We sell furniture for halls, living rooms and bedrooms by mail order. Customers with little floor space want a small wooden sideboard with a cupboard behind one door and three drawers beside it.

1. Volume is 2,000 a year. Aim for a cost of €170 ex works, packed.
2. Closed, it may measure up to 800 mm wide, 400 mm deep and 850 mm high, handles and fittings included. It may weigh up to 35 kg.
3. It ships flat-packed. The buyer builds it with a screwdriver, without glue, and drills nothing but the wall.
4. The cupboard has one shelf, with room for things 250 mm tall above and below it. Each drawer takes linen folded to 220 x 220 mm.
5. The top carries 30 kg, the shelf and the cupboard floor 15 kg each, and each drawer 5 kg.
6. Drawers travel at least 170 mm and slide with no more than 30 N when loaded. They come out for cleaning without tools.
7. With all three drawers open and loaded, a 200 N pull on any one must neither pull it out nor tip the cabinet. It stands against a wall, which may have a skirting board up to 20 mm thick.
8. The door opens at least 170 degrees, stays shut by itself and releases at 15 to 40 N on its handle.
9. Gaps round the door and drawer fronts are 1.5 to 2.5 mm.
10. At least 50 mm stays clear underneath for cleaning.
11. It stands in heated homes at 30 to 70% relative humidity, and nothing may jam. What shows must be real wood.

**Design reasoning**

**The pull that decides the layout**

The hardest demand is 200 N on an open drawer. The top drawer's knob will sit about 610 mm above the floor, so the pull tips the cabinet with 200 x 0.61 = 122 Nm. Could weight and depth hold it? At the brief's limits, 35 kg and 400 mm, the weight resists with at most 343 N x 0.2 m = 69 Nm. Ballast can't do it, so the cabinet needs wall straps, and I can choose its depth for the storage alone.

I settle on 700 x 350 x 750 mm. The posts measure 660 mm across and 330 mm front to back, and the top overhangs the front and both ends by 20 mm. A 25 mm centre stile leaves two bays of 277.5 x 602 mm. The right bay takes three equal drawers with fronts 180 mm high.

**Wood that moves, and wood that doesn't**

Between 30 and 70% humidity I allow oak 1.5% of movement across the grain. A solid side 330 mm deep would change by 5 mm and strain every joint to the rails. Solid panels would also use up more of the price aim. So I make frames of oak, which stays narrow, and fill them with oak-veneered MDF. The side and door panels are 6 mm thick. The divider, shelf, floor and top are 18 mm. Oak strips and lips cover the panel edges that show.

The front posts are 40 x 40 mm. The rear posts are only 20 mm wide and 60 mm deep, so they lie flush with the side frames' inner faces and don't stand into the cupboard. The legs put the front rail 70 mm above the floor. The rear rail is deeper and comes down to 60 mm.

The shelf rests on four steel pins rated at 15 kg each, against an average of about 4 kg with the shelf's own weight. The top rests on the side frames, the divider and the upper rails. With 300 N in the middle of one half, an 18 mm board 330 mm deep over a 305 mm span bends by about 0.4 mm, at an assumed modulus of 2,800 N/mm².

**Drawers on waxed wood**

Ball-bearing slides would run more easily, but three pairs of them work against the price aim. I use waxed beech runners, level with the front rails. The divider guides each drawer on the left and a beech strip on the right, with 1 mm of play on each side.

The drawer sides are 12 mm plywood. Solid oak sides 181.5 mm high could swell by 2.7 mm, and there is only 1.5 mm of headroom. The fronts and backs are solid oak, screwed near mid-height so that they swell both ways. A front grows about 1.4 mm at an edge, into a 2 mm gap.

Travel is 195 mm, which leaves 113 mm of the sides inside. A drawer with 5 kg in it weighs about 71 N, and at full travel this acts 50 mm ahead of the front rail. The rear of the sides then presses up on the strip above with 71 x 50 / 109 = 33 N, and the rail carries 104 N. At a friction of 0.16 that makes 22 N, or about 25 N once the pull, 92 mm above the rail, adds its own lever. Waxed edges would manage that when new, but worn and dry, at 0.3, they would need about 50 N.

So the sides run on polyethylene glide tape, 0.5 mm thick. It covers their lower edges and 100 mm at the rear of the upper ones, which stays out of sight at full travel, and it ends 3 mm short of their rounded rear ends. The wood is cut 1 mm lower to keep the headroom. I assume the 0.16 for this tape on dry wood; the pull would reach 30 N at about 0.19.

For the stop, a fixed block would trap the drawer. I hang a beech tab behind each drawer back, and it catches a block behind the rail above. A quarter turn lays it down and frees the drawer. Fingers reach it over the drawer back. The tab's tail reaches 100 mm below its screw, and the stop acts about 29.5 mm above it. At 200 N the screw therefore takes 200 x 129.5 / 100 = 259 N. It has 11.5 mm in the oak, about 8 mm of that full thread. At an assumed 30 N/mm² it holds 4.2 x 8 x 30 = 1,000 N. The pull passes through four screws from the front to the corner blocks, and through four more from there to the sides, at 50 N each.

Two upright battens behind the drawers stop them flush when shut.

**Holding it to the wall**

With three loaded drawers out, the contents add about 8 Nm, for 130 Nm in all. The straps hang almost upright, 320 mm behind the front pads, so they share 130 / 0.32 = 406 N even if I ignore the cabinet's own weight. Each is bought webbing rated at 900 N, held by a 4.2 x 22 screw in the upper rear rail. About 11.6 mm of full thread in oak holds 1,460 N against pulling out, but a strap this upright loads its screw mostly sideways, which has to be tested. The webbing of one strap could take the whole load. A buckle takes up the slack, with or without a skirting board.

**A door that folds right back**

An inset door on ordinary butt hinges stops early if the pins lie within the post's thickness. I set the pins 2.8 mm in front of it, and the door swings about 188 degrees before it meets the post's outer edge. Two magnetic catches of 1.5 kg each hold it shut. Their pull at the knob is 2 x 14.7 x 227 / 251 = 27 N. The catches also stop the door flush, and their slotted ears let the buyer set that.

**Making and building it**

At 2,000 a year nothing justifies moulds or special tooling. Posts, stiles and rails are planed to one section, cut to length, then routed and bored in jigs. Panels are sawn from sheet, and the 18 mm ones are edge-bored. Runners, guides and stops are plain beech strip. Everything is lacquered except the closing stops, stop blocks and tabs, which stay bare, and the drawer sides and the beech strips that they run on, which are waxed. The sides get their tape first, as it wouldn't stick to wax. Knobs, hinges, catches, cams, pins, dowels, screws, straps, pads and glide tape are bought.

The side frames, door, top, shelf and the stile with its divider leave the factory glued. The cupboard floor is already glued to its front rail, and the drawer sides come with their tape on. The buyer screws the drawers together, adds the rear rail, stands the divider on the rails and fits the upper and drawer rails. The side frames go on next and are locked with cams, then the top. The shelf and drawers follow, and the tabs are screwed on from behind. The back squares the carcass with 13 screws. Straps, catches and door come last.

**Check against the brief**

1. Cost: not costed. MDF panels, wooden runners and standard fittings serve it; the glide tape adds a little. The volume suits the processes.
2. Size: met, at 700 x 359 x 750 mm. The depth includes the knobs, 2.5 mm ahead of the top, and the strap screws, 6.5 mm behind. Mass: estimated at 28 kg, to be weighed.
3. Flat pack and screwdriver: met. All holes in the wood are bored.
4. Storage: met. The shelf has 279 mm clear both below and above it, measured at the catches. The drawers have 251 x 246 mm behind their corner blocks.
5. Loads: to be tested. By calculation the top and the shelf pins carry theirs; I haven't worked out the cupboard floor and the drawer bottoms.
6. Travel: met, at 195 mm. Removal without tools: met. Sliding force: to be tested before release, with a loaded drawer on strips that have lost their wax. By calculation it is about 25 N on the glide tape.
7. 200 N pull: to be tested, with both straps fitted. By calculation the tabs and the webbing hold; the straps' screws in the rail and the wall are unproven. Without straps the cabinet fails this.
8. Door: met, at 188 degrees and 27 N. The release force is to be tested.
9. Gaps: missed. They are 2 mm with a drawer centred, but side play lets those beside it run from 1 to 3 mm, and swelling narrows those above and below. Less play would risk jamming. Question to the client, to be answered before release: may the 1.5 to 2.5 mm apply to centred drawers and a shut door at 50% humidity, with play and swelling coming on top? A no would change the drawer fronts, their guides and the door.
10. Clearance: met, at 60 mm under the rear rail.
11. Humidity: to be tested, after a change to the door. It is tightest, since its two 50 mm stiles can swell 1.5 mm and its rear edge needs another 0.7 mm to swing past the centre stile: 2.2 mm in a 2 mm gap. The knob stile's edge must be bevelled toward the back before release, which isn't in the model yet. Real wood on show: met, with oak and oak veneer.

design.py (build123d, millimetres) builds the pieces and their assembly, and ends with product, the parts list, where each made piece names the folder of its shop programs. Its other words: bodies: what moves as one, the first standing still; joins: how the copies of a body hold; joints: a tree, each at 0 in the pose drawn; holds_by: the pair that keeps a setting, or hand, or load; stops: copies that meet at the end of a range; order: each copy with the way it comes from, and how far; show: about six seconds of the product at work; carries: the load of its use; yearly: how many are made in a year; spec: the ratings, loads, sizes and flows of such a product. Part 1 of 2:

FILE: design.py
"""Oak sideboard with one door and three drawers, sold flat-packed. Its MDF panels are oak-veneered."""
from math import asin, atan2, degrees, hypot

from build123d import *


# Carcass
WIDTH, DEPTH, HEIGHT = 700, 350, 750
BOARD = 18
OVERHANG, TOP_STRIP, TOP_ROUND = 20, 40, 3
LIP = 20  # oak edging in front of the top
POST, LEG, RAIL = 40, 70, 30
STILE = 25  # centre stile and drawer rails
EASE = 1  # radius on the long edges of the frame
REAR_POST, SIDE_FRAME, REAR_RAIL = 20, 60, 40
PANEL, THIN = 6, 4  # framed panels; back and drawer bottoms
SIDE_GROOVE, SHOULDER, BACK_REBATE = 15, 8, 15
FIT, ROOM, GAP = 0.2, 0.5, 2  # across a groove; at its floor; round door, drawers and shelf
PLAY, HEADROOM = 1, 1.5  # beside a drawer and at the runners' ends; above the tape on its sides
PAD_D, PAD_T, PAD_Y = 16, 2, 10

OUTER = WIDTH / 2 - OVERHANG  # x of the posts' outer faces
INNER = OUTER - POST  # x of the front posts' inner faces
WALL = OUTER - REAR_POST  # x of the side frames' inner faces
SIDE_X = WALL + BOARD / 2
REAR = DEPTH - OVERHANG
CEILING = HEIGHT - BOARD
SILL, HEAD = LEG + RAIL, CEILING - RAIL
MID = (SILL + HEAD) / 2
BAY_W, BAY_H, BAY_X = INNER - STILE / 2, HEAD - SILL, (INNER + STILE / 2) / 2
PITCH = (BAY_H + STILE) / 3
LEVELS = [SILL + i * PITCH for i in range(3)]  # what the drawers slide on
SPAN = REAR - THIN - BOARD - POST  # between front and rear rails
SPAN_Y = POST + SPAN / 2
SIDE_L = REAR - SIDE_FRAME - POST  # between front and rear posts
SIDE_Y = POST + SIDE_L / 2
REAR_RAIL_Y = REAR - THIN - BOARD / 2
REAR_RAIL_Z = [SILL - REAR_RAIL, CEILING - REAR_RAIL]
DIVIDER_X = (STILE - BOARD) / 2  # flush with the drawers' opening, as the side guides are
DIVIDER_L = DIVIDER_X - BOARD / 2  # x of its face in the cupboard
FLOOR_W, FLOOR_X = WALL + DIVIDER_L, (DIVIDER_L - WALL) / 2
SHELF_D = REAR - THIN - ROOM - POST - GAP
TOP_HALF = WIDTH / 2 - TOP_STRIP
RELIEF = 4  # radius in the corners of the divider's notches

# Holes as (diameter, depth), for 8 x 30 dowels, 15 mm cams with 34 mm bolts, 5 mm shelf pins and wood screws
DOWEL_FACE, DOWEL_EDGE = (8, 12), (8, 20)
CAM_REACH, CAM_AXIS, CAM_TURN = 34, 9, 90
CAM_BORE, BOLT_BORE, BOLT_PILOT = (15, 13.5), (8, CAM_REACH), (5, 12)
PIN_HOLE = (5, 9.5)
PILOT, SHORT_PILOT, SMALL_PILOT = (2.5, 14.5), (2.5, 11), (2, 14)
GUIDE_PILOT, END_PILOT, TAB_PILOT, STRAP_PILOT = (2.5, 15.5), (2.5, 20), (3, 12), (3, BOARD)
CLEARANCE, SINK, PAN_HOLE = 4, 7, 4.5

# Where the joints lie
FRONT_BOLT, FRONT_DOWEL = (26, CAM_AXIS), (11, 18)  # y, z in a front rail's end
REAR_BOLT, REAR_DOWEL = 13, 29  # z in a rear rail's end, from its inner edge
CROSS_DOWELS = (11, 29)  # y in a drawer rail's end
STILE_DOWELS = (MID - 200, MID + 200)  # also in the closing stops
FLOOR_DOWELS = (-85, 85)  # also in the shelf's lip
LIP_DOWELS, STRIP_DOWELS = (-200, 200), (35, REAR - 35)
TOP_BOLTS = (-75, 75)
PIN_X, PIN_Y, PIN_Z = INNER + 10, POST + 10, MID - BOARD / 2 - PIN_HOLE[0] / 2
POST_FIX_Y = POST + SPAN - 12  # shelf pins and guide screws at the rear
BACK_X = WALL + (BACK_REBATE - ROOM) / 2
BACK_ON_POST, BACK_ON_RAIL, BACK_ON_DIVIDER = (MID - 250, MID, MID + 250), (-160, 160), (MID - 100, MID + 100)
BACK_SCREWS = [(s * BACK_X, z) for s in (-1, 1) for z in BACK_ON_POST] + [(DIVIDER_X, z) for z in BACK_ON_DIVIDER] \
    + [(x, z + REAR_RAIL / 2) for x in BACK_ON_RAIL for z in REAR_RAIL_Z]

# Two wall straps of webbing: their buckles draw them taut, with or without a skirting board
STRAP_X, STRAP_Z = (-220, 220), CEILING - REAR_RAIL / 2
STRAP_L, STRAP_W, STRAP_T, STRAP_END, BUCKLE = 300, 20, 2, 15, (26, 5, 32)
STRAP_WASHER = (12, 1)

# Drawers
FRONT_W, FRONT_H = BAY_W - 2 * GAP, PITCH - STILE - 2 * GAP
FRONT_ROUND = 1.5
DRAWER_T, BLOCK = 12, 16
DRAWER_OUT = BAY_W / 2 - PLAY
DRAWER_IN = DRAWER_OUT - DRAWER_T
DRAWER_TOP = GAP + FRONT_H
DRAWER_H = PITCH - STILE - HEADROOM  # of a side with its glide tapes
DRAWER_L, LEAD_IN = POST + SPAN, 3  # the sides' rear ends are rounded to find the opening
DRAWER_BACK_Y, DRAWER_BACK_T, DRAWER_BACK_H = 280, 15, 175
FRONT_REBATE, HOUSING, BOTTOM_Z = 8, 6, 12
TAPE_W, TAPE_T, TAPE_END = DRAWER_T - 2 * EASE, 0.5, DRAWER_L - LEAD_IN  # glide tape on the flat of the sides' edges
LOWER_TAPE_L, UPPER_TAPE_L = TAPE_END - BOARD + FRONT_REBATE, 100  # the upper one stays out of sight
BLOCK_FOOT = BOTTOM_Z + THIN / 2 + ROOM
KNOB_Z = GAP + FRONT_H / 2
BLOCK_SCREWS, SIDE_SCREWS = (KNOB_Z - 20, KNOB_Z + 30), (KNOB_Z - 32, KNOB_Z + 42)
SIDE_SCREWS_Y = (BOARD + BLOCK / 2, DRAWER_BACK_Y + DRAWER_BACK_T / 2)
TAB_Y, TAB_Z = DRAWER_BACK_Y + DRAWER_BACK_T, 160
TAB_W, TAB_T, TAB_DOWN, TAB_UP = 25, 10, 100, 35
WASHER_T = 0.5
RUNNER, RUNNER_SCREWS, GUIDE_H = 16, (-90, 90), 20
RUNNER_L = SPAN - 2 * PLAY
GUIDE_DOWEL_X = (INNER + WALL) / 2
KICKER_X = [BAY_X + s * (FRONT_W - STILE) / 2 for s in (-1, 1)]
STOP_W, STOP_L = 35, 500  # upright closing stops behind the drawers' sides
STROKE, STOP_BLOCK_W = 195, 40
STOP_BLOCK_Z = [z + PITCH - STILE / 2 for z in LEVELS]
PULLED = (190, 150, 110)  # from the lowest drawer up

# Door, with 63 x 35 butt hinges and 46 x 14 magnetic catches
DOOR_H, DOOR_FRAME = BAY_H - 2 * GAP, 50
DOOR_GROOVE = 12
DOOR_RAIL_L = FRONT_W - 2 * DOOR_FRAME
DOOR_OPEN = 180
HINGE_L, HINGE_W, HINGE_T, KNUCKLE, HINGE_PIN, KNUCKLES = 63, 35, 1.3, 5.6, 3, 5
HINGE_HOLE_X, HINGE_HOLES, HINGE_SINK = 10.3, (-23, 0, 23), 6.5
HINGES = (90 - DOOR_H / 2, DOOR_H / 2 - 90)
HINGE_LET_IN, RECESS_R = KNUCKLE - GAP, 2  # into the post; the door's leaf lies on its edge
CATCH_X, CATCH_L, CATCH_W, CATCH_H, CATCH_BLOCK, CATCH_EAR, CATCH_PROUD = -64, 46, 14, 13, 24, 3, 0.8
CATCH_SCREWS, CATCH_SLOT_Y = (-17.5, 17.5), (CATCH_W + CATCH_PROUD) / 2
STRIKE_L, STRIKE_W, STRIKE_T, STRIKE_SCREW = 45, 12, 1.5, 16
STRIKE_X, STRIKE_IN = CATCH_X + INNER - GAP, STRIKE_W / 2  # from the door's hinge edge and from its ends
CATCH_Y = BOARD + STRIKE_T

# Knob
KNOB_D, KNOB_RIM, KNOB_BEAD, KNOB_BOSS = 30, 2, (24, 18), 10
KNOB_H, KNOB_RIM_Z, KNOB_FOOT, KNOB_STEM = 22.5, 18.5, (18, 1.5), (9, 7, 12.5)  # foot: across, thick; stem: across, from, to
KNOB_THREAD = (4, 14)  # M4

LEFT, RIGHT, FORE, AFT, DOWN, UP = (-1, 0, 0), (1, 0, 0), (0, -1, 0), (0, 1, 0), (0, 0, -1), (0, 0, 1)
SIDES = (-1, 1)


def seats(points, facing):
    """Places on a face, with z out of it."""
    return [Location(Plane(p, z_dir=facing)) for p in points]


def bore(points, facing, hole):
    with Locations(*seats(points, facing)):
        Cylinder(hole[0] / 2, hole[1], align=(Align.CENTER, Align.CENTER, Align.MAX), mode=Mode.SUBTRACT)


def countersink(points, facing):
    with Locations(*seats(points, facing)):
        CounterSinkHole(CLEARANCE / 2, SINK / 2, counter_sink_angle=90)


def block(a, b, mode=Mode.ADD, r=0, along=Axis.Z):
    """A box between two corners; r rounds its edges along an axis."""
    a, b = Vector(a), Vector(b)
    box = Pos((a + b) / 2) * Box(*map(abs, b - a), mode=Mode.PRIVATE)
    add(box.fillet(r, box.edges().filter_by(along)) if r else box, mode=mode)


def cut(a, b, r=0, along=Axis.Z):
    block(a, b, Mode.SUBTRACT, r, along)


# Routed grooves and recesses, each by two corners
def post_groove(x, y, into):
    half = (PANEL + FIT) / 2
    return (x - half, y, LEG + SHOULDER / 2), (x + half, y + into * SIDE_GROOVE, CEILING - SHOULDER / 2)


def tenon_shoulder(end):
    return (end * SIDE_L / 2, -BOARD / 2, 0), (end * (SIDE_L / 2 + SIDE_GROOVE), BOARD / 2, -SHOULDER)


def back_rebate(side):
    return (-side * PANEL, 0, REAR_RAIL_Z[0] - PANEL), (side * BACK_REBATE, -THIN, CEILING + PANEL)


def hinge_recess(z):
    half = HINGE_L / 2 + ROOM
    return (0, -2 * RECESS_R, z - half), (-HINGE_LET_IN, (HINGE_W - KNUCKLE) / 2 + ROOM, z + half)


def bottom_groove(a, b):
    return (*a, BOTTOM_Z - (THIN + FIT) / 2), (*b, BOTTOM_Z + (THIN + FIT) / 2)


def back_housing(side):
    return (0, DRAWER_BACK_Y - FIT / 2, 0), (side * HOUSING, TAB_Y + FIT / 2, DRAWER_H)


def front_rebate(side):
    return (side * DRAWER_IN, BOARD, GAP), (side * FRONT_W / 2, BOARD - FRONT_REBATE, DRAWER_TOP)


# Side frames
def make_front_post(side):
    """Origin on the floor, under the inner front corner."""
    inward = (-side, 0, 0)
    with BuildPart() as post:
        with BuildSketch(Plane.XY.offset(PAD_T)):
            with Locations((side * POST / 2, POST / 2)):
                RectangleRounded(POST, POST, EASE)
        extrude(amount=CEILING - PAD_T)
        cut(*post_groove(side * (SIDE_X - INNER), POST, -1), r=3, along=Axis.Y)
        bore([(0, FRONT_BOLT[0], z + FRONT_BOLT[1]) for z in (LEG, HEAD)], inward, BOLT_PILOT)
        bore([(0, FRONT_DOWEL[0], z + FRONT_DOWEL[1]) for z in (LEG, HEAD)], inward, DOWEL_FACE)
        if side < 0:
            for z in HINGES:
                cut(*hinge_recess(MID + z), r=RECESS_R, along=Axis.X)
                bore([(-HINGE_LET_IN, HINGE_HOLE_X - KNUCKLE / 2, MID + z + h) for h in HINGE_HOLES], inward, PILOT)
            bore([(INNER - PIN_X, POST, PIN_Z)], AFT, PIN_HOLE)
        else:
            bore([(0, y, z - STILE / 2) for y in CROSS_DOWELS for z in LEVELS[1:]], inward, DOWEL_FACE)
            bore([(GUIDE_DOWEL_X - INNER, POST, z + GUIDE_H / 2) for z in LEVELS], AFT, DOWEL_FACE)
    return post.part


def make_rear_post(side):
    """Origin on the floor, under the inner rear corner."""
    inward = (-side, 0, 0)
    with BuildPart() as post:
        with BuildSketch(Plane.XY.offset(PAD_T)):
            with Locations((side * REAR_POST / 2, -SIDE_FRAME / 2)):
                RectangleRounded(REAR_POST, SIDE_FRAME, EASE)
        extrude(amount=CEILING - PAD_T)
        cut(*post_groove(side * BOARD / 2, -SIDE_FRAME, 1), r=3, along=Axis.Y)
        cut(*back_rebate(side), r=3, along=Axis.Y)
        for along, hole in ((REAR_BOLT, BOLT_PILOT), (REAR_DOWEL, DOWEL_FACE)):
            bore([(0, REAR_RAIL_Y - REAR, z) for z in (SILL - along, REAR_RAIL_Z[1] + along)], inward, hole)
        bore([(side * (BACK_X - WALL), -THIN, z) for z in BACK_ON_POST], AFT, PILOT)
        if side < 0:
            bore([(0, POST_FIX_Y - REAR, PIN_Z)], inward, PIN_HOLE)
        else:
            bore([(0, POST_FIX_Y - REAR, z - STILE / 2) for z in LEVELS], inward, GUIDE_PILOT)
            bore([(0, REAR_RAIL_Y - REAR, z) for z in STILE_DOWELS], inward, DOWEL_FACE)
    return post.part


def frame_rail(length, width, groove):
    """A rail along x with a tenon at each end; its outer edge lies at z = 0, its panel groove at z = -width."""
    reach = length / 2 + groove - ROOM
    with BuildPart() as rail:
        with BuildSketch(Plane.YZ):
            with Locations((0, -width / 2)):
                RectangleRounded(BOARD, width, EASE)
        extrude(amount=length / 2, both=True)
        block((-reach, -PANEL / 2, 0), (reach, PANEL / 2, -width))
        cut((-reach, -(PANEL + FIT) / 2, -width), (reach, (PANEL + FIT) / 2, groove - width))
    return rail.part


def make_side_rail(upper):
    with BuildPart() as rail:
        add(frame_rail(SIDE_L, SIDE_FRAME, SIDE_GROOVE))
        for s in SIDES:
            cut(*tenon_shoulder(s))
        if upper:
            bore([(x, -BOARD / 2, -CAM_REACH) for x in TOP_BOLTS], FORE, CAM_BORE)
            bore([(x, 0, 0) for x in TOP_BOLTS], UP, BOLT_BORE)
            bore([(0, 0, 0)], UP, DOWEL_EDGE)
    return rail.part


def make_side_panel():
    inset = SIDE_GROOVE - ROOM
    with BuildPart() as panel:
        Box(PANEL, SIDE_L + 2 * inset, CEILING - LEG - 2 * (SIDE_FRAME - inset))
    return panel.part


# Rails and partitions
def make_front_rail(upper):
    """Origin in the middle of the lower front edge."""
    z, facing = (0, DOWN) if upper else (RAIL, UP)  # the face toward the bays
    with BuildPart() as rail:
        with BuildSketch(Plane.YZ):
            RectangleRounded(POST, RAIL, EASE, align=Align.MIN)
        extrude(amount=INNER, both=True)
        for s in SIDES:
            bore([(s * (INNER - CAM_REACH), FRONT_BOLT[0], 0)], DOWN, CAM_BORE)
            bore([(s * INNER, *FRONT_BOLT)], (s, 0, 0), BOLT_BORE)
            bore([(s * INNER, *FRONT_DOWEL)], (s, 0, 0), DOWEL_EDGE)
        bore([(0, POST / 2, z)], facing, DOWEL_FACE)
        bore([(CATCH_X + x, CATCH_Y + CATCH_SLOT_Y, z) for x in CATCH_SCREWS], facing, SMALL_PILOT)
        if upper:
            bore([(BAY_X, POST, STILE / 2)], AFT, DOWEL_FACE)
        else:
            bore([(FLOOR_X + x, POST, RAIL - BOARD / 2) for x in FLOOR_DOWELS], AFT, DOWEL_FACE)
    return rail.part


def make_rear_rail(upper):
    """Origin in the middle of the edge toward the bays."""
    out = 1 if upper else -1
    with BuildPart() as rail:
        block((-WALL, -BOARD / 2, 0), (WALL, BOARD / 2, out * REAR_RAIL))
        for s in SIDES:
            bore([(s * (WALL - CAM_REACH), BOARD / 2, out * REAR_BOLT)], AFT, CAM_BORE)
            bore([(s * WALL, 0, out * REAR_BOLT)], (s, 0, 0), BOLT_BORE)
            bore([(s * WALL, 0, out * REAR_DOWEL)], (s, 0, 0), DOWEL_EDGE)
        bore([(DIVIDER_X, 0, 0)], (0, 0, -out), DOWEL_FACE)
        bore([(x, BOARD / 2, out * REAR_RAIL / 2) for x in BACK_ON_RAIL], AFT, PILOT)
        if upper:
            bore([(x, BOARD / 2, STRAP_Z - REAR_RAIL_Z[1]) for x in STRAP_X], AFT, STRAP_PILOT)
        else:
            bore([(FLOOR_X + x, -BOARD / 2, -BOARD / 2) for x in FLOOR_DOWELS], FORE, DOWEL_FACE)
    return rail.part


def make_centre_stile():
    with BuildPart() as stile:
        with BuildSketch():
            RectangleRounded(STILE, POST, EASE, align=(Align.CENTER, Align.MIN))
        extrude(amount=BAY_H / 2, both=True)
        for s in SIDES:
            bore([(0, POST / 2, s * BAY_H / 2)], (0, 0, s), DOWEL_EDGE)
        bore([(STILE / 2, y, z - STILE / 2 - MID) for y in CROSS_DOWELS for z in LEVELS[1:]], RIGHT, DOWEL_FACE)
        bore([(DIVIDER_X, POST, z - MID) for z in STILE_DOWELS], AFT, DOWEL_FACE)
    return stile.part


def make_divider():
    """Origin on the floor, midway between front and rear rails."""
    rear = SPAN / 2 + BOARD
    with BuildPart() as divider:
        block((-BOARD / 2, -SPAN / 2, LEG), (BOARD / 2, rear, CEILING))
        for out, z in ((-1, SILL), (1, REAR_RAIL_Z[1])):  # notches for the rear rails
            cut((-BOARD / 2, SPAN / 2, z), (BOARD / 2, rear, z + out * REAR_RAIL))
            bore([(BOARD / 2, SPAN / 2, z + out * RELIEF)], RIGHT, (2 * RELIEF, BOARD))
            bore([(0, REAR_RAIL_Y - SPAN_Y, z)], (0, 0, out), DOWEL_EDGE)
        bore([(0, -SPAN / 2, z) for z in STILE_DOWELS], FORE, DOWEL_EDGE)
        bore([(0, rear, z) for z in BACK_ON_DIVIDER], AFT, PILOT)
        bore([(BOARD / 2, y, z - STILE / 2) for y in RUNNER_SCREWS for z in LEVELS], RIGHT, PILOT)
        bore([(BOARD / 2, REAR_RAIL_Y - SPAN_Y, z) for z in STILE_DOWELS], RIGHT, DOWEL_FACE)
        bore([(-BOARD / 2, y - SPAN_Y, PIN_Z) for y in (PIN_Y, POST_FIX_Y)], LEFT, PIN_HOLE)
    return divider.part


def make_drawer_rail():
    with BuildPart() as rail:
        with BuildSketch(Plane.YZ):
            RectangleRounded(POST, STILE, EASE, align=(Align.MIN, Align.CENTER))
        extrude(amount=BAY_W / 2, both=True)
        for s in SIDES:
            bore([(s * BAY_W / 2, y, 0) for y in CROSS_DOWELS], (s, 0, 0), DOWEL_EDGE)
        bore([(0, POST, 0)], AFT, DOWEL_FACE)
    return rail.part


def make_floor():
    with BuildPart() as floor:
        Box(FLOOR_W - 2 * ROOM, SPAN - ROOM, BOARD, align=(Align.CENTER, Align.MIN, Align.CENTER))
        for y, facing in ((0, FORE), (SPAN - ROOM, AFT)):
            bore([(x, y, 0) for x in FLOOR_DOWELS], facing, DOWEL_EDGE)
    return floor.part


def make_shelf():
    with BuildPart() as shelf:
        Box(FLOOR_W - 2 * GAP, SHELF_D, BOARD, align=(Align.CENTER, Align.MIN, Align.CENTER))
        bore([(x, 0, 0) for x in FLOOR_DOWELS], FORE, DOWEL_EDGE)
    return shelf.part


def make_shelf_lip():
    """It lies between the post and the centre stile."""
    with BuildPart() as lip:
        with Locations((-BAY_X - FLOOR_X, -BOARD / 2)):
            Box(FRONT_W, BOARD, BOARD)
        fillet(lip.edges().filter_by(Axis.X).group_by(Axis.Y)[0].sort_by(Axis.Z)[-1], FRONT_ROUND)
        bore([(x, 0, 0) for x in FLOOR_DOWELS], AFT, DOWEL_FACE)
    return lip.part


def make_back():
    half = WALL + BACK_REBATE - ROOM
    with BuildPart() as back:
        block((-half, -THIN, REAR_RAIL_Z[0]), (half, 0, CEILING))
        countersink([(x, 0, z) for x, z in BACK_SCREWS], AFT)
        bore([(x, 0, STRAP_Z) for x in STRAP_X], AFT, (PAN_HOLE, THIN))
    return back.part


# Top: each piece has its origin on the underside, at the joint of panel and lip
def make_top_panel():
    with BuildPart() as panel:
        block((-TOP_HALF, 0, 0), (TOP_HALF, REAR, BOARD))
        for s in SIDES:
            bore([(s * TOP_HALF, y, BOARD / 2) for y in STRIP_DOWELS], (s, 0, 0), DOWEL_EDGE)
        bore([(x, 0, BOARD / 2) for x in LIP_DOWELS], FORE, DOWEL_EDGE)
        bore([(x, SPAN_Y + y, 0) for x in KICKER_X for y in RUNNER_SCREWS], DOWN, SHORT_PILOT)
    return panel.part


def make_top_strip(side):
    x = side * (SIDE_X - TOP_HALF)
    with BuildPart() as strip:
        block((0, 0, 0), (side * TOP_STRIP, REAR, BOARD))
        for level, r in ((-1, TOP_ROUND), (0, EASE)):
            fillet(strip.edges().filter_by(Axis.Y).group_by(Axis.Z)[level].sort_by(Axis.X)[-1 if side > 0 else 0], r)
        bore([(0, y, BOARD / 2) for y in STRIP_DOWELS], (-side, 0, 0), DOWEL_FACE)
        bore([(x, SIDE_Y + y, 0) for y in TOP_BOLTS], DOWN, BOLT_PILOT)
        bore([(x, SIDE_Y, 0)], DOWN, DOWEL_FACE)
    return strip.part


def make_top_lip():
    with BuildPart() as lip:
        block((-WIDTH / 2, -LIP, 0), (WIDTH / 2, 0, BOARD))
        for level, r in ((-1, TOP_ROUND), (0, EASE)):
            fillet(lip.edges().group_by(Axis.Z)[level].sort_by(Axis.Y)[:3], r)
        bore([(x, 0, BOARD / 2) for x in LIP_DOWELS], AFT, DOWEL_FACE)
    return lip.part


# What the drawers run on
def make_runner(width=RUNNER):
    with BuildPart() as runner:
        Box(width, RUNNER_L, STILE, align=(Align.MIN, Align.CENTER, Align.CENTER))
        countersink([(width, y, 0) for y in RUNNER_SCREWS], RIGHT)
    return runner.part


def make_kicker():
    return make_runner(RAIL)

def make_side_guide():
    """Origin on its guiding face, level with the runner's top."""
    with BuildPart() as guide:
        block((0, -SPAN / 2, -STILE), (WALL - INNER, RUNNER_L / 2, GUIDE_H))
        bore([(GUIDE_DOWEL_X - INNER, -SPAN / 2, GUIDE_H / 2)], FORE, DOWEL_EDGE)
        bore([(0, y, -STILE / 2) for y in RUNNER_SCREWS], LEFT, PILOT)
        countersink([(0, POST_FIX_Y - SPAN_Y, -STILE / 2)], LEFT)
    return guide.part


def make_closing_stop():
    """It serves all three drawers, dowelled and glued along its edge to the divider or the rear post."""
    with BuildPart() as stop:
        Box(STOP_W, BOARD, STOP_L, align=(Align.MIN, Align.CENTER, Align.CENTER))
        bore([(0, 0, z - MID) for z in STILE_DOWELS], LEFT, DOWEL_EDGE)
    return stop.part


def make_stop_block():
    """Behind the rail above a drawer; the turn tab presses it onto that rail."""
    with BuildPart() as stop:
        Box(STOP_BLOCK_W, TAB_Y - STROKE - POST, STILE, align=(Align.CENTER, Align.MIN, Align.CENTER))
        bore([(0, 0, 0)], FORE, DOWEL_EDGE)
    return stop.part

# Drawer, screwed together without glue: y = 0 is its show face and z = 0 the runners' top
def make_drawer_front():
    with BuildPart() as front:
        block((-FRONT_W / 2, 0, GAP), (FRONT_W / 2, BOARD, DRAWER_TOP))
        fillet(front.edges().group_by(Axis.Y)[0], FRONT_ROUND)
        cut(*bottom_groove((-DRAWER_IN, BOARD), (DRAWER_IN, BOARD - HOUSING)))
        for s in SIDES:
            cut(*front_rebate(s))
            bore([(s * (DRAWER_IN - BLOCK / 2), BOARD, z) for z in BLOCK_SCREWS], AFT, PILOT)
        bore([(0, BOARD, KNOB_Z)], AFT, (PAN_HOLE, BOARD))
    return front.part


def make_drawer_side(side):
    with BuildPart() as board:
        block((0, BOARD - FRONT_REBATE, TAPE_T), (side * DRAWER_T, DRAWER_L, DRAWER_H - TAPE_T), r=EASE, along=Axis.Y)
        with BuildSketch() as outline:
            Rectangle(2 * DRAWER_T, DRAWER_L, align=(Align.CENTER, Align.MIN))
            fillet(outline.vertices().group_by(Axis.Y)[-1], LEAD_IN)
        extrude(amount=DRAWER_H, mode=Mode.INTERSECT)
        cut(*bottom_groove((0, 0), (side * HOUSING, DRAWER_L)))
        cut(*back_housing(side))
        countersink([(side * DRAWER_T, y, z) for y in SIDE_SCREWS_Y for z in SIDE_SCREWS], (side, 0, 0))
    return board.part


def make_drawer_back():
    half = DRAWER_IN + HOUSING
    with BuildPart() as back:
        block((-half, 0, GAP), (half, DRAWER_BACK_T, GAP + DRAWER_BACK_H), r=EASE, along=Axis.X)
        cut(*bottom_groove((-half, 0), (half, HOUSING)))
        for s in SIDES:
            bore([(s * half, DRAWER_BACK_T / 2, z) for z in SIDE_SCREWS], (s, 0, 0), END_PILOT)
        bore([(0, DRAWER_BACK_T, TAB_Z)], AFT, TAB_PILOT)
    return back.part


def make_drawer_bottom():
    inset = HOUSING - ROOM
    with BuildPart() as bottom:
        Box(2 * (DRAWER_IN + inset), DRAWER_BACK_Y - BOARD + 2 * inset, THIN)
    return bottom.part


def make_corner_block():
    """One piece for both corners: the pilots for the side's screws go through."""
    with BuildPart() as corner:
        block((-BLOCK / 2, 0, BLOCK_FOOT), (BLOCK / 2, BLOCK, DRAWER_TOP))
        countersink([(0, BLOCK, z) for z in BLOCK_SCREWS], AFT)
        bore([(BLOCK / 2, BLOCK / 2, z) for z in SIDE_SCREWS], RIGHT, (PILOT[0], BLOCK))
    return corner.part


def make_turn_tab():
    with BuildPart() as tab:
        block((-TAB_W / 2, 0, -TAB_DOWN), (TAB_W / 2, TAB_T, TAB_UP), r=EASE)
        bore([(0, TAB_T, 0)], AFT, (PAN_HOLE, TAB_T))
    return tab.part


# Door, as shut: a stile's origin is at mid-height on its outer front edge
def door_stile(inward):
    with BuildPart() as stile:
        with BuildSketch():
            with Locations((inward * DOOR_FRAME / 2, BOARD / 2)):
                RectangleRounded(DOOR_FRAME, BOARD, EASE)
            with Locations((inward * (DOOR_FRAME - DOOR_GROOVE / 2), BOARD / 2)):
                Rectangle(DOOR_GROOVE, PANEL + FIT, mode=Mode.SUBTRACT)
        extrude(amount=DOOR_H / 2, both=True)
    return stile.part


def make_hinge_stile():
    with BuildPart() as stile:
        add(door_stile(1))
        bore([(0, HINGE_HOLE_X - KNUCKLE / 2, z + h) for z in HINGES for h in HINGE_HOLES], LEFT, PILOT)
    return stile.part


def make_knob_stile():
    with BuildPart() as stile:
        add(door_stile(-1))
        bore([(-DOOR_FRAME / 2, BOARD, 0)], AFT, (PAN_HOLE, BOARD))
        bore([(STRIKE_X + STRIKE_SCREW - FRONT_W, BOARD, s * (DOOR_H / 2 - STRIKE_IN)) for s in SIDES], AFT, SMALL_PILOT)
    return stile.part


def make_door_rail(upper):
    """The lower rail is fitted upside down."""
    with BuildPart() as rail:
        add(frame_rail(DOOR_RAIL_L, DOOR_FRAME, DOOR_GROOVE))
        bore([((1 if upper else -1) * (STRIKE_X - STRIKE_SCREW - FRONT_W / 2), BOARD / 2, -STRIKE_IN)], AFT, SMALL_PILOT)
    return rail.part


def make_door_panel():
    inset = DOOR_GROOVE - ROOM
    with BuildPart() as panel:
        Box(DOOR_RAIL_L + 2 * inset, PANEL, DOOR_H - 2 * (DOOR_FRAME - inset))
    return panel.part


# Bought fittings
def make_knob():
    """A mushroom on a flared foot, with a beaded face and a centre boss."""
    rim, under, face = KNOB_D / 2 - KNOB_RIM, KNOB_RIM_Z - KNOB_RIM, KNOB_RIM_Z + KNOB_RIM
    foot, ankle, neck = (KNOB_FOOT[0] / 2, KNOB_FOOT[1]), (KNOB_STEM[0] / 2, KNOB_STEM[1]), (KNOB_STEM[0] / 2, KNOB_STEM[2])
    shoulder = (KNOB_D / 4 + 0.5, under - 0.3)
    with BuildPart() as knob:
        with BuildSketch(Plane.XZ):
            with BuildLine():
                Polyline((0, KNOB_H), (0, 0), (foot[0], 0), foot)
                RadiusArc(foot, ankle, 6)
                Line(ankle, neck)
                RadiusArc(neck, shoulder, 4)
                Line(shoulder, (rim, under))
                ThreePointArc((rim, under), (KNOB_D / 2, KNOB_RIM_Z), (rim, face))
                Line((rim, face), (KNOB_BEAD[0] / 2, face))
                SagittaArc((KNOB_BEAD[1] / 2, face), (KNOB_BEAD[0] / 2, face), 0.8)
                Line((KNOB_BEAD[1] / 2, face), (KNOB_BOSS / 2, face))
                TangentArc((0, KNOB_H), (KNOB_BOSS / 2, face), tangent=(1, 0))
            make_face()
        revolve(axis=Axis.Z)
        bore([(0, 0, 0)], DOWN, KNOB_THREAD)
    return knob.part


def turned(*outline, cross=0):
    """A round part from its (r, z) outline, top first, with a cross recess of that length."""
    with BuildPart() as part:
        with BuildSketch(Plane.XZ):
            Polygon((0, outline[0][1]), *outline, (0, outline[-1][1]), align=None)
        revolve(axis=Axis.Z)
        if cross:
            with Locations((0, 0, outline[0][1])):
                Box(cross, cross / 4, cross * 0.7, mode=Mode.SUBTRACT)
                Box(cross / 4, cross, cross * 0.7, mode=Mode.SUBTRACT)
    return part.part


def make_wood_screw(d, length):
    return turned((d, 0), (d / 2, -d / 2), (d / 2, 1.2 * d - length), (0.1, -length), cross=d)


def make_pan_screw(d, length):
    return turned((0.63 * d, 0.83 * d), (0.95 * d, 0.45 * d), (0.95 * d, 0), (d / 2, 0), (d / 2, 0.8 * d - length), (d / 10, -length), cross=d)


def make_washer(across, thick):
    with BuildPart() as washer:
        with BuildSketch():
            Circle(across / 2)
            Circle(2.15, mode=Mode.SUBTRACT)
        extrude(amount=thick)
    return washer.part


def make_knob_screw():
    return turned((2.45, 3.1), (4, 1.4), (4, 0), (2, 0), (2, -29.5), (1.55, -30), cross=4)


def make_dowel():
    return turned((3, 15), (4, 14), (4, -14), (3, -15))  # its 16 glue flutes are left off


def make_shelf_pin():
    return turned((2, 8.5), (2.5, 8), (2.5, 1.5), (3.5, 1.5), (3.5, 0), (2.5, 0), (2.5, -7), (2, -7.5))


def make_cam_bolt():
    return turned((2.6, 32.4), (3.4, 31.6), (3.4, 30.4), (2, 29.9), (2, 25.9), (3, 24.9), (3, 1.5), (3.75, 1.5), (3.75, 0),
                  (3.1, 0), (3.1, -9), (2, -11), cross=4)


def make_cam():
    """Its mouth faces +x; the track is off centre, and draws the bolt's head in as the cam turns."""
    with BuildPart() as cam:
        add(turned((7.5, 0), (7.5, -13), cross=6))
        bore([(1.1, 0, -13)], DOWN, (10, 10))
        with BuildSketch(Plane.XZ):
            with Locations((6.75, -CAM_AXIS)):
                Rectangle(7.5, 4.6)
        revolve(axis=Axis.Z, revolution_arc=200, mode=Mode.SUBTRACT)
        bore([(7.5, 0, -CAM_AXIS)], RIGHT, (7.4, 7.5))
        cut((0, -3.7, -CAM_AXIS), (7.5, 3.7, -13))
    return cam.part


def make_hinge_leaf(side):
    """The fixed leaf (-1) carries the pin and the end knuckles."""
    pitch, axis = HINGE_L / KNUCKLES, Plane.XZ.shift_origin((0, 0, KNUCKLE / 2))
    with BuildPart() as leaf:
        block((side * (KNUCKLE / 2 + 0.2), -HINGE_L / 2, 0), (side * HINGE_W / 2, HINGE_L / 2, HINGE_T))
        fillet(leaf.edges().filter_by(Axis.Z).group_by(Axis.X)[-1 if side > 0 else 0], HINGE_T / 2)
        for k in range(side > 0, KNUCKLES, 2):
            y, wide = (k + 0.5) * pitch - HINGE_L / 2, pitch - 0.15 * (0 < k < KNUCKLES - 1)
            block((0, y - wide / 2, 0), (side * KNUCKLE, y + wide / 2, HINGE_T))
            with Locations(axis.offset(-y)):
                Cylinder(KNUCKLE / 2, wide)
        with Locations(axis):
            Cylinder(HINGE_PIN / 2 + 0.03 * (side > 0), HINGE_L, mode=Mode.SUBTRACT if side > 0 else Mode.ADD)
        with Locations(*[(side * HINGE_HOLE_X, y, HINGE_T) for y in HINGE_HOLES]):
            CounterSinkHole(1.95, HINGE_SINK / 2, counter_sink_angle=90)
    return leaf.part


def make_catch_housing():
    with BuildPart() as housing:
        block((-CATCH_L / 2, CATCH_PROUD, 0), (CATCH_L / 2, CATCH_W, CATCH_EAR), r=3)
        block((-CATCH_BLOCK / 2, CATCH_PROUD, 0), (CATCH_BLOCK / 2, CATCH_W, CATCH_H))
        fillet(housing.edges().filter_by(Axis.Y).group_by(Axis.Z)[-1], 1)
        with BuildSketch():
            with Locations(*[(x, CATCH_SLOT_Y) for x in CATCH_SCREWS]):
                SlotOverall(6, 3.5, rotation=90)
        extrude(amount=CATCH_EAR, mode=Mode.SUBTRACT)
        cut((-10.2, 0, 1.8), (10.2, CATCH_W - 1.4, CATCH_H - 1.8))
        cut((-3.2, 8, 0.8), (3.2, 11, CATCH_H - 0.8))
    return housing.part


def make_catch_magnet():
    with BuildPart() as magnet:
        block((-10, 0, 2), (10, CATCH_W - 1.4, CATCH_H - 2))
        block((-3, 8, 1), (3, 10.8, CATCH_H - 1))  # ears that keep it in the housing
        cut((-10, 0, 3.5), (10, 2, CATCH_H - 3.5))  # the magnet lies back between its poles
    return magnet.part


def make_strike():
    with BuildPart() as strike:
        with BuildSketch():
            SlotOverall(STRIKE_L, STRIKE_W)
        extrude(amount=STRIKE_T)
        with Locations(*[(s * STRIKE_SCREW, 0, STRIKE_T) for s in SIDES]):
            CounterSinkHole(1.7, 3, counter_sink_angle=90)
    return strike.part


def make_wall_strap():
    with BuildPart() as strap:
        block((-STRAP_W / 2, 0, STRAP_END), (STRAP_W / 2, STRAP_T, -STRAP_L - STRAP_END))
        with Locations((0, BUCKLE[1] / 2, -STRAP_L / 2)):
            Box(*BUCKLE)  # its bars and the strap's tail are left off
        bore([(0, STRAP_T, z) for z in (0, -STRAP_L)], AFT, (PAN_HOLE, STRAP_T))
    return strap.part


def make_felt_pad():
    return turned((PAD_D / 2, PAD_T), (PAD_D / 2, 0))


def make_glide_tape(length):
    """Origin under the middle of its rear end."""
    with BuildPart() as tape:
        Box(TAPE_W, length, TAPE_T, align=(Align.CENTER, Align.MAX, Align.MIN))
    return tape.part


def cam_joint(mouth, along, facing):
    """The places of a bolt that stands at mouth and of its cam, turned to lock."""
    centre = Vector(mouth) + Vector(along) * CAM_REACH + Vector(facing) * CAM_AXIS
    return Location(Plane(mouth, z_dir=along)), Location(Plane(centre, x_dir=-Vector(along), z_dir=facing)) * Rot(Z=-CAM_TURN)


CAM_JOINTS = [cam_joint((s * INNER, FRONT_BOLT[0], z + FRONT_BOLT[1]), (-s, 0, 0), DOWN) for s in SIDES for z in (LEG, HEAD)] \
    + [cam_joint((s * WALL, REAR_RAIL_Y, z), (-s, 0, 0), AFT) for s in SIDES for z in (SILL - REAR_BOLT, REAR_RAIL_Z[1] + REAR_BOLT)] \
    + [cam_joint((s * SIDE_X, SIDE_Y + y, CEILING), DOWN, (-s, 0, 0)) for s in SIDES for y in TOP_BOLTS]
PIVOT = (GAP - INNER - KNUCKLE / 2, -KNUCKLE / 2, MID)
POST_EDGE = (KNUCKLE / 2 + EASE, OUTER + PIVOT[0] - EASE)  # from the hinge pin to the rounded edge that ends the door's swing
DOOR_LIMIT = degrees(atan2(*POST_EDGE) + asin((KNUCKLE / 2 - EASE) / hypot(*POST_EDGE)))
TAB_ROOFS = [PITCH + BOTTOM_Z - THIN / 2] * 2 + [CEILING - LEVELS[2]]  # what a tab's tail meets, well past level
TAB_LIMITS = [degrees(atan2(TAB_DOWN, TAB_W / 2) + asin((z - TAB_Z) / hypot(TAB_DOWN, TAB_W / 2))) for z in TAB_ROOFS]

if __name__ == "__main__":
    dowel = Pos(Z=(DOWEL_EDGE[1] - DOWEL_FACE[1]) / 2) * make_dowel()
    bolt, cam, pin, knob, knob_screw = make_cam_bolt(), make_cam(), make_shelf_pin(), make_knob(), make_knob_screw()
    screw = {length: make_wood_screw(3.5, length) for length in (16, 25, 30, 35, 40)}
    pan_screw = make_pan_screw(4.2, 22)
    door = Pos(PIVOT) * Rot(Z=-DOOR_OPEN) * Pos(KNUCKLE / 2, KNUCKLE / 2)
    drawers = [Pos(BAY_X, -out, z) for out, z in zip(PULLED, LEVELS)]
    runners = [Pos(BAY_X + s * BAY_W / 2, SPAN_Y, z - STILE / 2) * Rot(Z=90 + 90 * s) for s in SIDES for z in LEVELS]
    closing_stops = [Pos(STILE / 2, REAR_RAIL_Y, MID), Pos(WALL, REAR_RAIL_Y, MID) * Rot(Z=180)]
    kickers = [Pos(x, SPAN_Y, CEILING) * Rot(Y=90) for x in KICKER_X]
    fixed_leaves = [Location(Plane((-INNER - HINGE_LET_IN, -KNUCKLE / 2, MID + z), FORE, RIGHT)) for z in HINGES]
    door_leaves = [door * Location(Plane((0, -KNUCKLE / 2, z), AFT, LEFT)) for z in HINGES]
    catches = [Pos(CATCH_X, CATCH_Y, SILL), Pos(CATCH_X, CATCH_Y, HEAD) * Rot(Y=180)]
    strikes = [door * Location(Plane((STRIKE_X, BOARD, s * (DOOR_H / 2 - STRIKE_IN)), RIGHT, AFT)) for s in SIDES]
    knobs = [d * Pos(0, 0, KNOB_Z) * Rot(X=90) for d in drawers] + [door * Pos(FRONT_W - DOOR_FRAME / 2) * Rot(X=90)]
    tab_seats = [d * Pos(0, TAB_Y + TAB_T, TAB_Z) * Rot(X=-90) for d in drawers]
    strap_seats = seats([(x, REAR + STRAP_T, STRAP_Z) for x in STRAP_X], AFT)
    shelf = Pos(FLOOR_X, POST + GAP, MID)
    hinge_head = HINGE_T + (SINK - HINGE_SINK) / 2

    assembly = Compound(children=[
        Pos(-INNER) * make_front_post(-1),  # Left front post
        Pos(INNER) * make_front_post(1),  # Right front post
        Pos(-WALL, REAR) * make_rear_post(-1),  # Left rear post
        Pos(WALL, REAR) * make_rear_post(1),  # Right rear post
        *[Pos(s * SIDE_X, SIDE_Y, CEILING) * Rot(Z=-90 * s) * make_side_rail(True) for s in SIDES],  # Upper side rail
        *[Pos(s * SIDE_X, SIDE_Y, LEG) * Rot(180, 0, 90) * make_side_rail(False) for s in SIDES],  # Lower side rail
        *[Pos(s * SIDE_X, SIDE_Y, MID) * make_side_panel() for s in SIDES],  # Side panel
        Pos(Z=LEG) * make_front_rail(False),  # Lower front rail
        Pos(Z=HEAD) * make_front_rail(True),  # Upper front rail
        Pos(0, REAR_RAIL_Y, SILL) * make_rear_rail(False),  # Lower rear rail
        Pos(0, REAR_RAIL_Y, REAR_RAIL_Z[1]) * make_rear_rail(True),  # Upper rear rail
        Pos(Z=MID) * make_centre_stile(),  # Centre stile
        Pos(DIVIDER_X, SPAN_Y) * make_divider(),  # Divider
        *[Pos(BAY_X, 0, z - STILE / 2) * make_drawer_rail() for z in LEVELS[1:]],  # Drawer rail
        Pos(FLOOR_X, POST, SILL - BOARD / 2) * make_floor(),  # Cupboard floor
        shelf * make_shelf(),  # Shelf
        shelf * make_shelf_lip(),  # Shelf lip
        Pos(Y=REAR) * make_back(),  # Back panel
        Pos(Z=CEILING) * make_top_panel(),  # Top panel
        Pos(Z=CEILING) * make_top_lip(),  # Top lip
        Pos(-TOP_HALF, 0, CEILING) * make_top_strip(-1),  # Left top strip
        Pos(TOP_HALF, 0, CEILING) * make_top_strip(1),  # Right top strip
        *[p * make_runner() for p in runners],  # Runner
        *[p * make_kicker() for p in kickers],  # Kicker
        *[Pos(INNER, SPAN_Y, z) * make_side_guide() for z in LEVELS],  # Side guide
        *[p * make_closing_stop() for p in closing_stops],  # Closing stop
        *[Pos(BAY_X, POST, z) * make_stop_block() for z in STOP_BLOCK_Z],  # Stop block
        *[d * make_drawer_front() for d in drawers],  # Drawer front
        *[d * Pos(-DRAWER_IN) * make_drawer_side(-1) for d in drawers],  # Left drawer side
        *[d * Pos(DRAWER_IN) * make_drawer_side(1) for d in drawers],  # Right drawer side
        *[d * Pos(s * (DRAWER_IN + DRAWER_T / 2), TAPE_END, 0) * make_glide_tape(LOWER_TAPE_L) for d in drawers for s in SIDES],  # Lower glide tape
        *[d * Pos(s * (DRAWER_IN + DRAWER_T / 2), TAPE_END, DRAWER_H - TAPE_T) * make_glide_tape(UPPER_TAPE_L) for d in drawers for s in SIDES],  # Upper glide tape
        *[d * Pos(Y=DRAWER_BACK_Y) * make_drawer_back() for d in drawers],  # Drawer back
        *[d * Pos(0, (BOARD + DRAWER_BACK_Y) / 2, BOTTOM_Z) * make_drawer_bottom() for d in drawers],  # Drawer bottom
        *[d * Pos(s * (DRAWER_IN - BLOCK / 2), BOARD) * make_corner_block() for d in drawers for s in SIDES],  # Corner block
        *[d * Pos(0, TAB_Y, TAB_Z) * make_turn_tab() for d in drawers],  # Turn tab
        door * make_hinge_stile(),  # Hinge stile
        door * Pos(FRONT_W) * make_knob_stile(),  # Knob stile
        door * Pos(FRONT_W / 2, BOARD / 2, DOOR_H / 2) * make_door_rail(True),  # Upper door rail
        door * Pos(FRONT_W / 2, BOARD / 2, -DOOR_H / 2) * Rot(Y=180) * make_door_rail(False),  # Lower door rail
        door * Pos(FRONT_W / 2, BOARD / 2) * make_door_panel(),  # Door panel
        *[p * knob for p in knobs],  # Knob
        *[p * Pos(Z=-BOARD) * Rot(X=180) * knob_screw for p in knobs],  # Knob screw
        *[p * make_hinge_leaf(-1) for p in fixed_leaves],  # Hinge fixed leaf
        *[p * make_hinge_leaf(1) for p in door_leaves],  # Hinge moving leaf
        *[p * Pos(s * HINGE_HOLE_X, y, hinge_head) * screw[16] for s, leaves in zip(SIDES, (fixed_leaves, door_leaves)) for p in leaves for y in HINGE_HOLES],  # Hinge screw
        *[p * make_catch_housing() for p in catches],  # Catch housing
        *[p * make_catch_magnet() for p in catches],  # Catch magnet

        *[p * Pos(x, CATCH_SLOT_Y, CATCH_EAR) * make_pan_screw(2.9, 16) for p in catches for x in CATCH_SCREWS],  # Catch screw
        *[p * make_strike() for p in strikes],  # Strike plate
        *[p * Pos(s * STRIKE_SCREW, 0, STRIKE_T) * make_wood_screw(3, 12) for p in strikes for s in SIDES],  # Strike screw
        *[p * bolt for p, _ in CAM_JOINTS],  # Cam bolt
        *[p * cam for _, p in CAM_JOINTS],  # Cam
        *[p * dowel for s in SIDES for p in seats([(s * INNER, FRONT_DOWEL[0], z + FRONT_DOWEL[1]) for z in (LEG, HEAD)], (-s, 0, 0))],  # Front rail dowel
        *[p * dowel for s in SIDES for p in seats([(s * WALL, REAR_RAIL_Y, z) for z in (SILL - REAR_DOWEL, REAR_RAIL_Z[1] + REAR_DOWEL)], (-s, 0, 0))],  # Rear rail dowel
        *[p * dowel for s in SIDES for p in seats([(BAY_X + s * BAY_W / 2, y, z - STILE / 2) for z in LEVELS[1:] for y in CROSS_DOWELS], (-s, 0, 0))],  # Drawer rail dowel
        *[p * dowel for s in SIDES for p in seats([(FLOOR_X + x, SPAN_Y + s * SPAN / 2, SILL - BOARD / 2) for x in FLOOR_DOWELS], (0, -s, 0))],  # Floor dowel
        *[p * dowel for p in seats([(DIVIDER_X, POST, z) for z in STILE_DOWELS], AFT)],  # Stile dowel
        *[p * dowel for p in seats([(0, POST / 2, SILL), (DIVIDER_X, REAR_RAIL_Y, SILL)], UP)],  # Divider dowel
        *[p * dowel for p in seats([(0, POST / 2, HEAD), (DIVIDER_X, REAR_RAIL_Y, REAR_RAIL_Z[1])], DOWN)],  # Divider dowel
        *[p * dowel for p in seats([(GUIDE_DOWEL_X, POST, z + GUIDE_H / 2) for z in LEVELS], AFT)],  # Guide dowel
        *[p * dowel for p in seats([(BAY_X, POST, z) for z in STOP_BLOCK_Z], AFT)],  # Stop dowel

        *[c * p * dowel for c in closing_stops for p in seats([(0, 0, z - MID) for z in STILE_DOWELS], RIGHT)],  # Stop dowel
        *[p * dowel for p in seats([(s * SIDE_X, SIDE_Y, CEILING) for s in SIDES], DOWN)],  # Top dowel
        *[p * dowel for s in SIDES for p in seats([(s * TOP_HALF, y, CEILING + BOARD / 2) for y in STRIP_DOWELS], (-s, 0, 0))],  # Strip dowel
        *[p * dowel for p in seats([(x, 0, CEILING + BOARD / 2) for x in LIP_DOWELS], AFT)],  # Lip dowel
        *[shelf * p * dowel for p in seats([(x, 0, 0) for x in FLOOR_DOWELS], AFT)],  # Lip dowel
        *[p * pin for p in seats([(-PIN_X, POST, PIN_Z)], AFT) + seats([(-WALL, POST_FIX_Y, PIN_Z)], RIGHT)],  # Shelf pin
        *[p * pin for p in seats([(DIVIDER_L, y, PIN_Z) for y in (PIN_Y, POST_FIX_Y)], LEFT)],  # Shelf pin
        *[r * p * screw[30] for r in runners for p in seats([(RUNNER, y, 0) for y in RUNNER_SCREWS], RIGHT)],  # Runner screw
        *[k * p * screw[40] for k in kickers for p in seats([(RAIL, y, 0) for y in RUNNER_SCREWS], RIGHT)],  # Kicker screw
        *[p * screw[35] for p in seats([(INNER, POST_FIX_Y, z - STILE / 2) for z in LEVELS], LEFT)],  # Guide screw
        *[d * p * screw[30] for d in drawers for s in SIDES for p in seats([(s * (DRAWER_IN - BLOCK / 2), BOARD + BLOCK, z) for z in BLOCK_SCREWS], AFT)],  # Block screw
        *[d * p * screw[25] for d in drawers for s in SIDES for p in seats([(s * DRAWER_OUT, y, z) for y in SIDE_SCREWS_Y for z in SIDE_SCREWS], (s, 0, 0))],  # Side screw
        *[p * make_washer(9, WASHER_T) for p in tab_seats],  # Tab washer
        *[p * Pos(Z=WASHER_T) * pan_screw for p in tab_seats],  # Tab screw
        *[p * screw[16] for p in seats([(x, REAR, z) for x, z in BACK_SCREWS], AFT)],  # Back screw
        *[Pos(x, REAR, STRAP_Z) * make_wall_strap() for x in STRAP_X],  # Wall strap
        *[p * make_washer(*STRAP_WASHER) for p in strap_seats],  # Strap washer
        *[p * Pos(Z=STRAP_WASHER[1]) * pan_screw for p in strap_seats],  # Strap screw
        *[Pos(s * x, y) * make_felt_pad() for s in SIDES for x, y in ((INNER + POST / 2, PAD_Y), (WALL + REAR_POST / 2, REAR - SIDE_FRAME / 2))],  # Felt pad
    ])


def n(name, first=1, last=None):
    """The names of a run of copies."""
    return [f"{name}-{i}" for i in range(first, (last or first) + 1)]


def put(copies, way=None, travel=60):
    return {"put": copies, "from": list(way), "travel": travel} if way else {"put": copies}


def made(material, *names, finish="oak"):
    return {name: {"folder": name.lower().replace(" ", "_"), "material": material, "finish": finish} for name in names}


def bought(part, *names, **words):
    return {name: {"bought": part, **words} for name in names}


def glue(copy, *others):
    return [[copy, other, "glue"] for other in others]


def lead(copies, *moves):
    return {"put": copies, "path": [list(move) for move in moves]}


def side_steps(i, hand, inward, fitted=()):
    bolts = n("Cam bolt", 2 * i - 1, 2 * i) + n("Cam bolt", 2 * i + 3, 2 * i + 4)
    return [put(n(f"{hand} front post")), put(n("Upper side rail", i) + n("Lower side rail", i), AFT), put(n("Side panel", i), AFT, 300),
            put(n(f"{hand} rear post"), AFT), put(n("Felt pad", 2 * i - 1, 2 * i), DOWN), *fitted, put(bolts, inward),
            put(n("Front rail dowel", 2 * i - 1, 2 * i) + n("Rear rail dowel", 2 * i - 1, 2 * i), inward)]


def drawer_steps(i):
    return [put(n("Drawer front", i)), put(n("Knob", i), FORE), put(n("Knob screw", i), AFT),
            put(n("Corner block", 2 * i - 1, 2 * i), AFT), put(n("Block screw", 4 * i - 3, 4 * i), AFT),
            put(n("Drawer bottom", i), AFT), put(n("Drawer back", i), AFT),             put(n("Left drawer side", i), LEFT), put(n("Right drawer side", i), RIGHT),
            put(n("Lower glide tape", 2 * i - 1, 2 * i), DOWN), put(n("Upper glide tape", 2 * i - 1, 2 * i), UP),  # in the factory, before the sides are packed
            put(n("Side screw", 8 * i - 7, 8 * i - 4), LEFT), put(n("Side screw", 8 * i - 3, 8 * i), RIGHT)]


def lock(first, last, *moves):
    """Each cam drops over its bolt's head, and is then turned."""
    planes = {i: Plane(CAM_JOINTS[i - 1][1]) for i in range(first, last + 1)}
    return [{**lead(n("Cam", i), p.z_dir * 18, *moves), "turn": {"at": list(p.origin), "axis": list(p.z_dir), "angle": CAM_TURN}} for i, p in planes.items()]


def copies(steps):
    return [copy for step in steps for copy in step["put"]]


DRAWERS = (1, 2, 3)
RAILS_ABOVE = n("Drawer rail", 1, 2) + n("Upper front rail")
HINGE = "brass butt hinge 63 x 35 x 1.3, 3 screws a leaf, 7 kg a pair"
DOOR_STEPS = [put(n("Hinge stile")), put(n("Upper door rail") + n("Lower door rail"), LEFT), put(n("Door panel"), LEFT, 250), put(n("Knob stile"), LEFT),
              put(n("Strike plate", 1, 2), FORE), put(n("Strike screw", 1, 4), FORE), put(n("Knob", 4), AFT), put(n("Knob screw", 4), FORE)]

product = {
    "name": "Oak sideboard with one door and three drawers",
    "yearly": 2000,
    "pieces": {
        **made("oak", "Left front post", "Right front post", "Left rear post", "Right rear post", "Upper side rail", "Lower side rail",
               "Upper front rail", "Lower front rail", "Upper rear rail", "Lower rear rail", "Centre stile", "Drawer rail", "Shelf lip",
               "Top lip", "Left top strip", "Right top strip", "Drawer front", "Drawer back",
               "Corner block", "Hinge stile", "Knob stile", "Upper door rail", "Lower door rail"),
        **made("MDF", "Side panel", "Divider", "Cupboard floor", "Shelf", "Back panel", "Top panel", "Drawer bottom", "Door panel"),  # cut from sheet that is oak-veneered on both faces
        **made("plywood", "Left drawer side", "Right drawer side"),  # oak-faced
        **made("beech", "Runner", "Kicker", "Side guide", "Closing stop", "Stop block", "Turn tab", finish="beech"),
        **bought("cabinet knob 30 x 22.5, M4, die-cast zinc, antique bronze", "Knob", material="zinc", finish="dark bronze", grams=30,
                 threads=[{"male": False, "d": KNOB_THREAD[0], "pitch": 0.7, "from": [0, 0, 0], "to": [0, 0, KNOB_THREAD[1]]}]),
        **bought(HINGE, "Hinge fixed leaf", material="brass", finish="dark bronze", grams=19.7),
        **bought(HINGE, "Hinge moving leaf", material="brass", finish="dark bronze", grams=14),
        **bought("magnetic catch 46 x 14, 1.5 kg", "Catch housing", material="ABS", finish="#3a2620 plastic", grams=3.3),
        **bought("magnetic catch 46 x 14, 1.5 kg", "Catch magnet", material="ferrite magnet between mild steel poles", finish="zinc steel", grams=11),  # it floats a little in its housing
        **bought("strike plate 45 x 12 for magnetic catch", "Strike plate", material="mild steel", finish="zinc steel", grams=5),
        **bought("cabinet cam fitting 15 x 13, board 18, for bolt 24 or 34, zinc", "Cam", material="zinc", finish="zinc", grams=7.9),
        **bought("cam connector bolt 34, wood thread, 5 mm hole, for 15 mm cam", "Cam bolt", material="zinc steel", finish="zinc steel", grams=8.7,
                 threads=[{"male": True, "d": 6.2, "pitch": -2.2, "from": [0, 0, 0], "to": [0, 0, -11]}]),
        **bought("wood dowel 8 x 30, beech, fluted", "Front rail dowel", "Rear rail dowel", "Drawer rail dowel", "Floor dowel", "Stile dowel", "Divider dowel",
                 "Guide dowel", "Stop dowel", "Top dowel", "Strip dowel", "Lip dowel", material="beech", finish="beech", grams=1),
        **bought("shelf support pin 5 x 16, steel, 15 kg", "Shelf pin", material="mild steel", finish="nickel", grams=2.7),
        **bought("anti-tip webbing strap 20 x 300 with buckle and eyelets, 900 N", "Wall strap", material="nylon webbing", finish="white fabric", grams=12),
        **bought("large or penny washer ISO7093 M4, 12 x 1, zinc steel", "Strap washer", material="mild steel", finish="zinc steel", grams=0.77),
        **bought("self-adhesive felt pad 16 x 2", "Felt pad", material="felt", finish="brown felt", grams=0.1),
        **bought("self-adhesive polyethylene glide tape 10 x 0.5, 295 long", "Lower glide tape", material="UHMW polyethylene", finish="white plastic", grams=1.4),
        **bought("self-adhesive polyethylene glide tape 10 x 0.5, 100 long", "Upper glide tape", material="UHMW polyethylene", finish="white plastic", grams=0.5),
        **bought("ISO7045 M4x30", "Knob screw"),
        **bought("TAPPING 2.9x16", "Catch screw", finish="dark bronze"),  # a pan-head wood screw
        **bought("WOOD 3x12", "Strike screw"),
        **bought("WOOD 3.5x16", "Hinge screw", finish="dark bronze"),
        **bought("TAPPING 4.2x22", "Tab screw", "Strap screw"),  # a pan-head wood screw
        **bought("DIN137 M4", "Tab washer"),
        **bought("WOOD 3.5x16", "Back screw"),
        **bought("WOOD 3.5x25", "Side screw"),
        **bought("WOOD 3.5x30", "Runner screw", "Block screw"),
        **bought("WOOD 3.5x35", "Guide screw"),
        **bought("WOOD 3.5x40", "Kicker screw"),
    },
